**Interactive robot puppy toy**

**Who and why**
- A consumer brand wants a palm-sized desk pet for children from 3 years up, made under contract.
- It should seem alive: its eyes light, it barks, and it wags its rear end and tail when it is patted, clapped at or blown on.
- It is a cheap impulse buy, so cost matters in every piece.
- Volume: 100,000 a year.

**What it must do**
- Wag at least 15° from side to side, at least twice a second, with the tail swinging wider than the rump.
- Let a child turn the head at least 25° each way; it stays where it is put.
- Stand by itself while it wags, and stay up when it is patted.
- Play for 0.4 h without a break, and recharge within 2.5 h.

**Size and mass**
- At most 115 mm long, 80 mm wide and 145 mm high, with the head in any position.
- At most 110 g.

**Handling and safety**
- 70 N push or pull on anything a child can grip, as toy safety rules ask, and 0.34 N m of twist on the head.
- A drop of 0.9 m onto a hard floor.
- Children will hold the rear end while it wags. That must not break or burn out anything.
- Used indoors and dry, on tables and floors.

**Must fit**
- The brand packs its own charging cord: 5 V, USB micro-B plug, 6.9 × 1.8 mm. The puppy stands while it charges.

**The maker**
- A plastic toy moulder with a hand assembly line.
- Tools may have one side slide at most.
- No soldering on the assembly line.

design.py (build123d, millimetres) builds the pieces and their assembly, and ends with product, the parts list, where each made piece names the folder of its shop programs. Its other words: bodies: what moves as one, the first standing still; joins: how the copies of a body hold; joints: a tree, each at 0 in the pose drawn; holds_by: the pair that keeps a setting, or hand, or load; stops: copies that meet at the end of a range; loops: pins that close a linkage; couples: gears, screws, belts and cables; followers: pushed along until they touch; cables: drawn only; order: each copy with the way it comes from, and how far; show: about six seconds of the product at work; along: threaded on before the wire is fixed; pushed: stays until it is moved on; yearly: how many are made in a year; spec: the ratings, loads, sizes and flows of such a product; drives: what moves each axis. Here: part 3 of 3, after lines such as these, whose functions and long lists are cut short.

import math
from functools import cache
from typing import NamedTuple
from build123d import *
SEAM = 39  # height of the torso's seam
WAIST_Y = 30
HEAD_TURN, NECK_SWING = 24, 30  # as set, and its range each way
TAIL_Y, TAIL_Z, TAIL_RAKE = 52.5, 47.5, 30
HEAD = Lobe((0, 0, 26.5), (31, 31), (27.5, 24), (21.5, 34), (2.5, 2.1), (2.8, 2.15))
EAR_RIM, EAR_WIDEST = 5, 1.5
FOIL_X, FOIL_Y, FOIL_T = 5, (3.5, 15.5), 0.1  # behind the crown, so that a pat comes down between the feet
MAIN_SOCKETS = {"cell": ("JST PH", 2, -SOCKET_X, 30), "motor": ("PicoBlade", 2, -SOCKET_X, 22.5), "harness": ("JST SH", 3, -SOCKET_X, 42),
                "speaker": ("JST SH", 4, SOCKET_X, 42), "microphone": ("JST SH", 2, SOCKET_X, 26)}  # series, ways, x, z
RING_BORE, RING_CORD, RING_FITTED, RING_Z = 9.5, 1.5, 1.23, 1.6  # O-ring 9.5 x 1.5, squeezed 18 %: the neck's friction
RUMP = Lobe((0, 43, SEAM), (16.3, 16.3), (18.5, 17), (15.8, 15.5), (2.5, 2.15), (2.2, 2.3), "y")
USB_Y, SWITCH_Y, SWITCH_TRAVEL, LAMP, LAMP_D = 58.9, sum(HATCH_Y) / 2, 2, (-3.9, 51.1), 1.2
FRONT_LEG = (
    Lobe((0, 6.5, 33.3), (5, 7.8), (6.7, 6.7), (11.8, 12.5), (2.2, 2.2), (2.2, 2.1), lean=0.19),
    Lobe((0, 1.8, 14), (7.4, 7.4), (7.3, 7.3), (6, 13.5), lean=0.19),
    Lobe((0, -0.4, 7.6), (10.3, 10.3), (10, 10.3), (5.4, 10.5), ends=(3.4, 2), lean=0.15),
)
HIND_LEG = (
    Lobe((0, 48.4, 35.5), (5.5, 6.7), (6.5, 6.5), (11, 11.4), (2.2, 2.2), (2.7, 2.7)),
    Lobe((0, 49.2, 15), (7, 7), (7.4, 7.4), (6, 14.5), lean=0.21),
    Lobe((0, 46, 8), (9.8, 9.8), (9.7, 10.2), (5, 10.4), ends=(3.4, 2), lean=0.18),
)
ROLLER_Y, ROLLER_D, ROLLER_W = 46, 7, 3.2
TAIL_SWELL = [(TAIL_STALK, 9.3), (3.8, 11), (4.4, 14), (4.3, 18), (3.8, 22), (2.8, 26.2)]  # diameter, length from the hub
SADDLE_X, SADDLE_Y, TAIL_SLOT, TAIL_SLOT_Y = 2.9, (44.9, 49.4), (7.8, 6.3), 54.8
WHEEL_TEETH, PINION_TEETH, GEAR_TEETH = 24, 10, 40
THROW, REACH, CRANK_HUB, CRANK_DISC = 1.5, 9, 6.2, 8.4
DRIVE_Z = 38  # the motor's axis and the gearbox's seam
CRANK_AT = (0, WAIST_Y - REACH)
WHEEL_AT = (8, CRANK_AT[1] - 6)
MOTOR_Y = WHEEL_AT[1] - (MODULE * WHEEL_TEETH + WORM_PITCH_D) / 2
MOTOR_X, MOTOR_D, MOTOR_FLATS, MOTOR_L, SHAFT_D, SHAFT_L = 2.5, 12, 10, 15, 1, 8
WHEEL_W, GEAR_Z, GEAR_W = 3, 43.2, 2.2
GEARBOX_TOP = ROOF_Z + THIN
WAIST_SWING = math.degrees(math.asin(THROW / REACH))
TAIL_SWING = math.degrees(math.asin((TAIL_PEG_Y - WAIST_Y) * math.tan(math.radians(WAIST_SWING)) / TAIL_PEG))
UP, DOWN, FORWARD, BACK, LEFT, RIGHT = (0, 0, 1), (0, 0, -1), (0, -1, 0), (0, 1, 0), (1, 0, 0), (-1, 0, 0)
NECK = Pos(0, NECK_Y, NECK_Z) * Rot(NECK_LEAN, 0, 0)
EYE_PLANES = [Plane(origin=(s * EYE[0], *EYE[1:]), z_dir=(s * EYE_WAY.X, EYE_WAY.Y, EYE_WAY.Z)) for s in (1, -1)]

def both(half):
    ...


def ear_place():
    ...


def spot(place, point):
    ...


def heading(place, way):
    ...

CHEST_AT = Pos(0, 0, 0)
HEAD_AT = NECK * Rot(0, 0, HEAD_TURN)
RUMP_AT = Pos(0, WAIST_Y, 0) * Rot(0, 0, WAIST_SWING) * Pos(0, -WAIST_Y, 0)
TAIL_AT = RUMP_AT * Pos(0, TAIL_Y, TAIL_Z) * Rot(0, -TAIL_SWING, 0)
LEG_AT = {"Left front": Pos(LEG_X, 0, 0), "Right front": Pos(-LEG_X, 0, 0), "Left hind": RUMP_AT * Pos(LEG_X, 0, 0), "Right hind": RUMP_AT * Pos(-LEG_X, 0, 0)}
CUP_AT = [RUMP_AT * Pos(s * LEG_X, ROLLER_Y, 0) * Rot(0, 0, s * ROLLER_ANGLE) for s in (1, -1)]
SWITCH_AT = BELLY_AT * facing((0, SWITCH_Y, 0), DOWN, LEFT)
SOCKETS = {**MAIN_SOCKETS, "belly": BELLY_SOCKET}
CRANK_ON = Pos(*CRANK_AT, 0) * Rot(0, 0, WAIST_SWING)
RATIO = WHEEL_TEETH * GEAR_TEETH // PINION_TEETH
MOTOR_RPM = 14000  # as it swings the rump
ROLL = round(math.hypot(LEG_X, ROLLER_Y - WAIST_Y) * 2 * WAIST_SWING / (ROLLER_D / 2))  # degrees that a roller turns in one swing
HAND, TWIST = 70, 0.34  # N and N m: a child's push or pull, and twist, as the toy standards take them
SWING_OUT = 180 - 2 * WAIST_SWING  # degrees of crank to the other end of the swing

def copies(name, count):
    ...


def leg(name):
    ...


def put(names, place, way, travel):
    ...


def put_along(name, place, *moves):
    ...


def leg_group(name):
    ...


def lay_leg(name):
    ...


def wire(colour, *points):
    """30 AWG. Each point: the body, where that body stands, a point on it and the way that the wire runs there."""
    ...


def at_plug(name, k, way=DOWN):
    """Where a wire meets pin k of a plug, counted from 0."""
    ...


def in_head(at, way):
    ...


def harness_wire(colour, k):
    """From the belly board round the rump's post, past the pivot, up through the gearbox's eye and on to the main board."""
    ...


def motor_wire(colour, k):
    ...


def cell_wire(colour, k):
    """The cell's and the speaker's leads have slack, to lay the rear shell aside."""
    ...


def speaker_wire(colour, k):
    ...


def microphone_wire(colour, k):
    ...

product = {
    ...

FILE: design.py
    "bodies": {
        "chest": ["Lower chest shell-1"],
        "head": ["Face shell-1", "Rear head shell-1", "Left ear-1", "Right ear-1", "Muzzle-1", "Jaw-1", "Nose-1", "Eye frame-1", "Main board-1", "Microphone boot-1", "Microphone-1", "Touch foil-1",
                 "Speaker-1", "Speaker pad-1", "Speaker holder-1", "Cell cover-1", "Lithium cell-1", "Cell tape-1", "Neck spigot-1", "Friction ring-1", "Harness tie-1", *copies("Eye lens", 2), *copies("Eye LED", 2), *copies("Head screw", 4), *copies("Snout screw", 5),
                 *copies("Board screw", 2), *copies("Speaker screw", 2), *[f"{name.capitalize()} {part}-1" for name in MAIN_SOCKETS for part in ("socket", "plug")]],
        "rump": ["Lower rump shell-1", "Upper rump shell-1", "Waist lever-1", "Belly board-1", "USB socket-1", "Power switch-1", "Belly socket-1", "Belly plug-1",
                 *copies("Rump screw", 4), *leg("Left hind"), *leg("Right hind"), *copies("Roller cup", 2), *copies("Roller axle", 2)],
        "tail": ["Tail-1"],
        "left roller": ["Roller-1"],
        "right roller": ["Roller-2"],
        "crank": ["Crank-1", "Crank gear-1", "Crank shaft-1", "Clutch ring-1", "Clutch spring-1"],  # the gear slips on the shaft when the rump is held
        "worm wheel": ["Worm wheel-1"],
        "rotor": ["Motor shaft-1", "Worm-1"],
        "switch": ["Switch knob-1"],
    },
    "joins": [
        ["Chest patch-1", "Lower chest shell-1", "glue"],
        # Solvent cement, on each leg's seam and round its tenon.
        *[[*leg(name), "glue"] for name in LEG_AT],
        *[[leg(name)[1], "Lower chest shell-1" if name.endswith("front") else "Lower rump shell-1", "glue"] for name in LEG_AT],
        *[[name, "Face shell-1", "glue"] for name in copies("Eye lens", 2)],
        # Light fits, for assembly: the paw shuts the axle in, and the gearbox's cover the pin.
        *[[f"Roller axle-{k}", f"Roller cup-{k}", "press"] for k in (1, 2)],
        ["Wheel pin-1", "Gearbox base-1", "press"],
        # On knurls.
        ["Worm-1", "Motor shaft-1", "press"],
        ["Crank-1", "Crank shaft-1", "press"],
        ["Clutch ring-1", "Crank shaft-1", "press"],
        # Tape, foil and pad are self-adhesive, and peel off
        ["Cell tape-1", "Cell cover-1", "glue"],
        ["Lithium cell-1", "Cell tape-1", "glue"],
        ["Touch foil-1", "Rear head shell-1", "glue"],
        ["Speaker pad-1", "Speaker-1", "glue"],
        *[[name, "Belly board-1", "solder"] for name in ("USB socket-1", "Power switch-1", "Belly socket-1")],
        *[[name, "Main board-1", "solder"] for name in copies("Eye LED", 2)],
        *[[f"{name.capitalize()} socket-1", "Main board-1", "solder"] for name in MAIN_SOCKETS],
        *[[f"{name.capitalize()} plug-1", f"{name.capitalize()} socket-1", "press"] for name in SOCKETS],  # they pull out by hand
        ["Microphone-1", "Microphone boot-1", "press"],
        ["Microphone boot-1", "Face shell-1", "press"],
    ],
    "joints": [
        {"name": "neck", "type": "hinge", "on": "chest", "moves": "head", "at": spot(NECK, (0, 0, RING_Z)), "axis": heading(NECK, UP), "range": [-NECK_SWING - HEAD_TURN, NECK_SWING - HEAD_TURN],
         "holds_by": ["Friction ring-1", "Collar-1"]},
        {"name": "crank", "type": "hinge", "on": "chest", "moves": "crank", "at": [*CRANK_AT, GEAR_Z], "axis": UP},
        {"name": "worm wheel", "type": "hinge", "on": "chest", "moves": "worm wheel", "at": [*WHEEL_AT, DRIVE_Z], "axis": UP},
        {"name": "waist motor", "type": "hinge", "on": "chest", "moves": "rotor", "at": [MOTOR_X, MOTOR_Y, DRIVE_Z], "axis": LEFT},
        {"name": "waist", "type": "hinge", "on": "chest", "moves": "rump", "at": [0, WAIST_Y, SEAM], "axis": UP, "range": [-2 * WAIST_SWING, 0]},
        {"name": "tail", "type": "hinge", "on": "rump", "moves": "tail", "at": spot(RUMP_AT, (0, sum(SADDLE_Y) / 2, TAIL_Z)), "axis": heading(RUMP_AT, BACK), "range": [0, 2 * TAIL_SWING]},
        *[{"name": f"{side} roller", "type": "hinge", "on": "rump", "moves": f"{side} roller", "at": spot(place, (0, 0, ROLLER_D / 2)), "axis": heading(place, way)}
          for side, place, way in zip(("left", "right"), CUP_AT, (LEFT, RIGHT))],
        {"name": "power switch", "type": "slide", "on": "rump", "moves": "switch", "at": spot(SWITCH_AT, (0, 0, 4)), "axis": heading(RUMP_AT, LEFT), "range": [0, SWITCH_TRAVEL],
         "holds_by": ["Switch knob-1", "Power switch-1"]},
    ],
    "stops": [
        *[{"joint": "neck", "at": end - HEAD_TURN, "between": ["Neck spigot-1", "Collar-1"]} for end in both(NECK_SWING)],
        *[{"joint": "power switch", "at": end, "between": ["Switch knob-1", "Power switch-1"]} for end in (0, SWITCH_TRAVEL)],
    ],
    "loops": [{"between": ["rump", "crank"], "type": "slot", "at": spot(CRANK_ON, (THROW, 0, GEARBOX_TOP + 0.6)), "axis": UP, "along": heading(RUMP_AT, BACK)}],
    "couples": [
        {"follows": "worm wheel", "drive": "waist motor", "ratio": -1 / WHEEL_TEETH, "between": ["Worm wheel-1", "Worm-1"]},
        {"follows": "crank", "drive": "worm wheel", "ratio": -PINION_TEETH / GEAR_TEETH, "between": ["Crank gear-1", "Worm wheel-1"]},
    ],
    "followers": [{"joint": "tail", "between": ["Tail-1", "Gearbox cover-1"], "pushed": True}],
    # At 96 to 1 the crank turns at 146 rpm, so waist and tail swing at 2.4 Hz; that asks about 2 mN m of it. With a third left after the
    # greased worm and spurs, the motor gives it 10 mN m steadily and 32 at stall (27 on a part-used cell); the greased clutch slips at 4.5 to 6.5.
    # Near dead centre a hand on the rump can't turn the clutch: there the lever's tongue springs over the crank's pin, and drops back on it in the next turn.
    # The driven axis is the waist, but the crank gives it no fixed ratio, so the drive is stated at the motor's shaft
    "drives": [{"joint": "waist motor", "by": ["Motor-1", "Motor shaft-1"], "rated": 0.0003, "peak": 0.001, "speed": MOTOR_RPM * 6}],
    # Rails: USB 5 V, 0.1 A, to the charger on the belly board, which gives the cell 4.2 V at 0.1 A by the harness (red, black) and a 0.2 A resettable fuse.
    #        Cell 3.7 V, good for 2.2 A: 0.35 A in play and 1 A as the motor starts in a bark, by its own plug and the main board's load switch.
    # Power switch: it grounds the load switch's gate by the harness (white), with 40 uA. That cuts every load; a toy has no stop button, brake or encoder.
    # Motor: 0.25 A running, 0.65 A starting; low-side transistor on the main board, by the yellow and blue neck wires and a 1 A plug.
    # Speaker: the voice chip's bridged output. Touch foil: the controller's touch input. Both by the 4-way plug, with ground between them.
    # Microphone: transistor stage on a filtered rail and the controller's converter, 2-way plug. Eyes: two LEDs soldered into the main board.
    "cables": [
        harness_wire("white", 0), harness_wire("black", 1), harness_wire("red", 2), motor_wire("yellow", 0), motor_wire("blue", 1),
        *[lead(colour, k) for lead in (cell_wire, speaker_wire, microphone_wire) for k, colour in enumerate(("red", "black"))],
        wire("white", in_head((3, FOIL_Y[0] + 3, 58), (0, -0.3, -1)), in_head((5, 8, 47), (1, 0, -0.5)), in_head((13, 7, 44.5), (1, -0.4, 0)), at_plug("speaker", 0)),
    ],
    "order": [  # every lead comes with its plug and is laid as its piece goes in; gears and clutch are greased
        {"put": ["Lower chest shell-1"]},
        {"group": "gearbox and rump", "steps": [
            {"put": ["Lower rump shell-1"]},
            leg_group("Left hind"), lay_leg("Left hind"), leg_group("Right hind"), lay_leg("Right hind"),
            {"group": "belly board", "steps": [{"put": ["Belly board-1"]}, put(["USB socket-1", "Belly socket-1"], RUMP_AT, UP, 8), put(["Power switch-1", "Switch knob-1"], RUMP_AT, DOWN, 8)]},
            put("@belly board", RUMP_AT, UP, 25), put("Belly plug-1", RUMP_AT, UP, 8),
            {"group": "gearbox", "steps": [
                {"put": ["Gearbox base-1"]}, put("Wheel pin-1", CHEST_AT, UP, 10), put("Worm wheel-1", CHEST_AT, UP, 15),
                {"group": "motor", "steps": [{"put": ["Motor-1", "Motor shaft-1"]}, put("Worm-1", CHEST_AT, LEFT, 10)]}, put("@motor", CHEST_AT, UP, 18),
                {"group": "clutch", "steps": [{"put": ["Crank-1"]}, *[put(name, CHEST_AT, DOWN, 15) for name in ("Crank shaft-1", "Crank gear-1", "Clutch spring-1", "Clutch ring-1")]]},
                put("@clutch", CHEST_AT, UP, 18), put("Gearbox cover-1", CHEST_AT, UP, 18), put(copies("Gearbox screw", 2), CHEST_AT, UP, 18)]},
            put("@gearbox", CHEST_AT, UP, 22), put("Waist lever-1", CHEST_AT, UP, 10), put("Tail-1", CHEST_AT, UP, 15),
            put_along("Upper rump shell-1", RUMP_AT, (0, 0, 3), (0, 0.5, 2.8), (-0.9, 0.1, 1), (-2.1, 2.3, 1.7), (-8, 13, 20)), put(copies("Rump screw", 4), CHEST_AT, DOWN, 25)]},
        put("@gearbox and rump", CHEST_AT, UP, 50),
        leg_group("Left front"), lay_leg("Left front"), leg_group("Right front"), lay_leg("Right front"),
        # The plugs of motor and harness, 5.3 and 4.9 across their corners, go through the spigot's bore of 6 before the chest is shut.
        {"group": "shoulders and neck", "steps": [
            {"put": ["Upper chest shell-1"]}, put("Collar-1", NECK, UP, 10),
            {"group": "spigot", "steps": [{"put": ["Neck spigot-1"]}, put("Friction ring-1", NECK, UP, 10)]}, put("@spigot", NECK, DOWN, 30)]},
        put("@shoulders and neck", CHEST_AT, UP, 30), put(copies("Chest screw", 2), CHEST_AT, DOWN, 25), put("Chest patch-1", CHEST_AT, FORWARD, 15), put("Harness tie-1", NECK, UP, 15),
        {"group": "face", "steps": [
            {"put": ["Face shell-1"]}, *[put(name, HEAD_AT, FORWARD, 15) for name in ("Muzzle-1", "Jaw-1", "Nose-1")], put(copies("Snout screw", 5), HEAD_AT, BACK, 30),
            {"group": "microphone", "steps": [{"put": ["Microphone boot-1"]}, put("Microphone-1", HEAD_AT, BACK, 6)]}, put("@microphone", HEAD_AT, BACK, 28),
            *[put_along(f"Eye lens-{k + 1}", HEAD_AT, tuple(plane.z_dir * -3), (0, 28, 0)) for k, plane in enumerate(EYE_PLANES)],
            put("Eye frame-1", HEAD_AT, BACK, 28),
            {"group": "main board", "steps": [{"put": ["Main board-1"]}, put([f"{name.capitalize()} socket-1" for name in MAIN_SOCKETS], HEAD_AT, BACK, 6), put(copies("Eye LED", 2), HEAD_AT, FORWARD, 6)]},
            put("@main board", HEAD_AT, BACK, 15), put(copies("Board screw", 2), HEAD_AT, BACK, 18)]},
        put("@face", HEAD_AT, FORWARD, 30), put([f"{name.capitalize()} plug-1" for name in MAIN_SOCKETS], HEAD_AT, BACK, 8),
        {"group": "back of the head", "steps": [
            {"put": ["Rear head shell-1"]}, put_along("Touch foil-1", HEAD_AT, (0, -1, -1), (0, -20, 0)), *[put(name, HEAD_AT, FORWARD, 22) for name in ("Speaker-1", "Speaker pad-1", "Speaker holder-1")],
            {"group": "cell", "steps": [{"put": ["Cell cover-1"]}, put("Cell tape-1", HEAD_AT, BACK, 12), put("Lithium cell-1", HEAD_AT, BACK, 12)]},
            put("@cell", HEAD_AT, FORWARD, 15), put(copies("Speaker screw", 2), HEAD_AT, FORWARD, 22), put(["Left ear-1", "Right ear-1"], HEAD_AT, FORWARD, 12)]},
        put("@back of the head", HEAD_AT, BACK, 25), put(copies("Head screw", 4), HEAD_AT, BACK, 36),
    ],
    "show": [
        {"move": {"neck": -NECK_SWING - HEAD_TURN + 5}, "seconds": 1},
        {"move": {"neck": 0}, "seconds": 1},
        {"light": True, "seconds": 0.5},
        *[{"move": {"waist motor": RATIO * (360 * k + turn), "left roller": roll, "right roller": roll}, "seconds": 0.3, "steady": True} for k in range(6) for turn, roll in ((360 - SWING_OUT, ROLL), (360, 0))],
    ],
    "spec": {"size": [None, None, 127], "grams": 85, "volts": 3.7, "watts": 1.3, "run_hours": 0.4, "use": "toy", "drop_mm": 900, "loads": [
        {"on": "Face shell-1", "newtons": HAND, "way": DOWN, "at": spot(HEAD_AT, (0, -1, HEAD.at[2] + HEAD.z[1]))},
        {"on": "Upper rump shell-1", "newtons": HAND, "way": DOWN, "at": spot(RUMP_AT, (0, RUMP.at[1] - 4, SEAM + RUMP.z[1] - 0.5))},
        *[{"on": f"{name} leg outer-1", "newtons": HAND, "way": heading(LEG_AT[name], way), "at": spot(LEG_AT[name], (lobes[2].x[1], *lobes[2].at[1:]))}
          for name, lobes in (("Left front", FRONT_LEG), ("Left hind", HIND_LEG)) for way in (RIGHT, BACK)],
        {"on": "Left ear-1", "newtons": HAND, "way": heading(HEAD_AT * ear_place(), UP), "at": spot(HEAD_AT * ear_place(), (0, EAR_WIDEST, 5))},
        {"on": "Tail-1", "newtons": HAND, "way": heading(TAIL_AT * Rot(-TAIL_RAKE, 0, 0), UP), "at": spot(TAIL_AT * Rot(-TAIL_RAKE, 0, 0), (0, 0, TAIL_SWELL[2][1]))},
        {"joint": "neck", "newton_metres": TWIST}]},
}
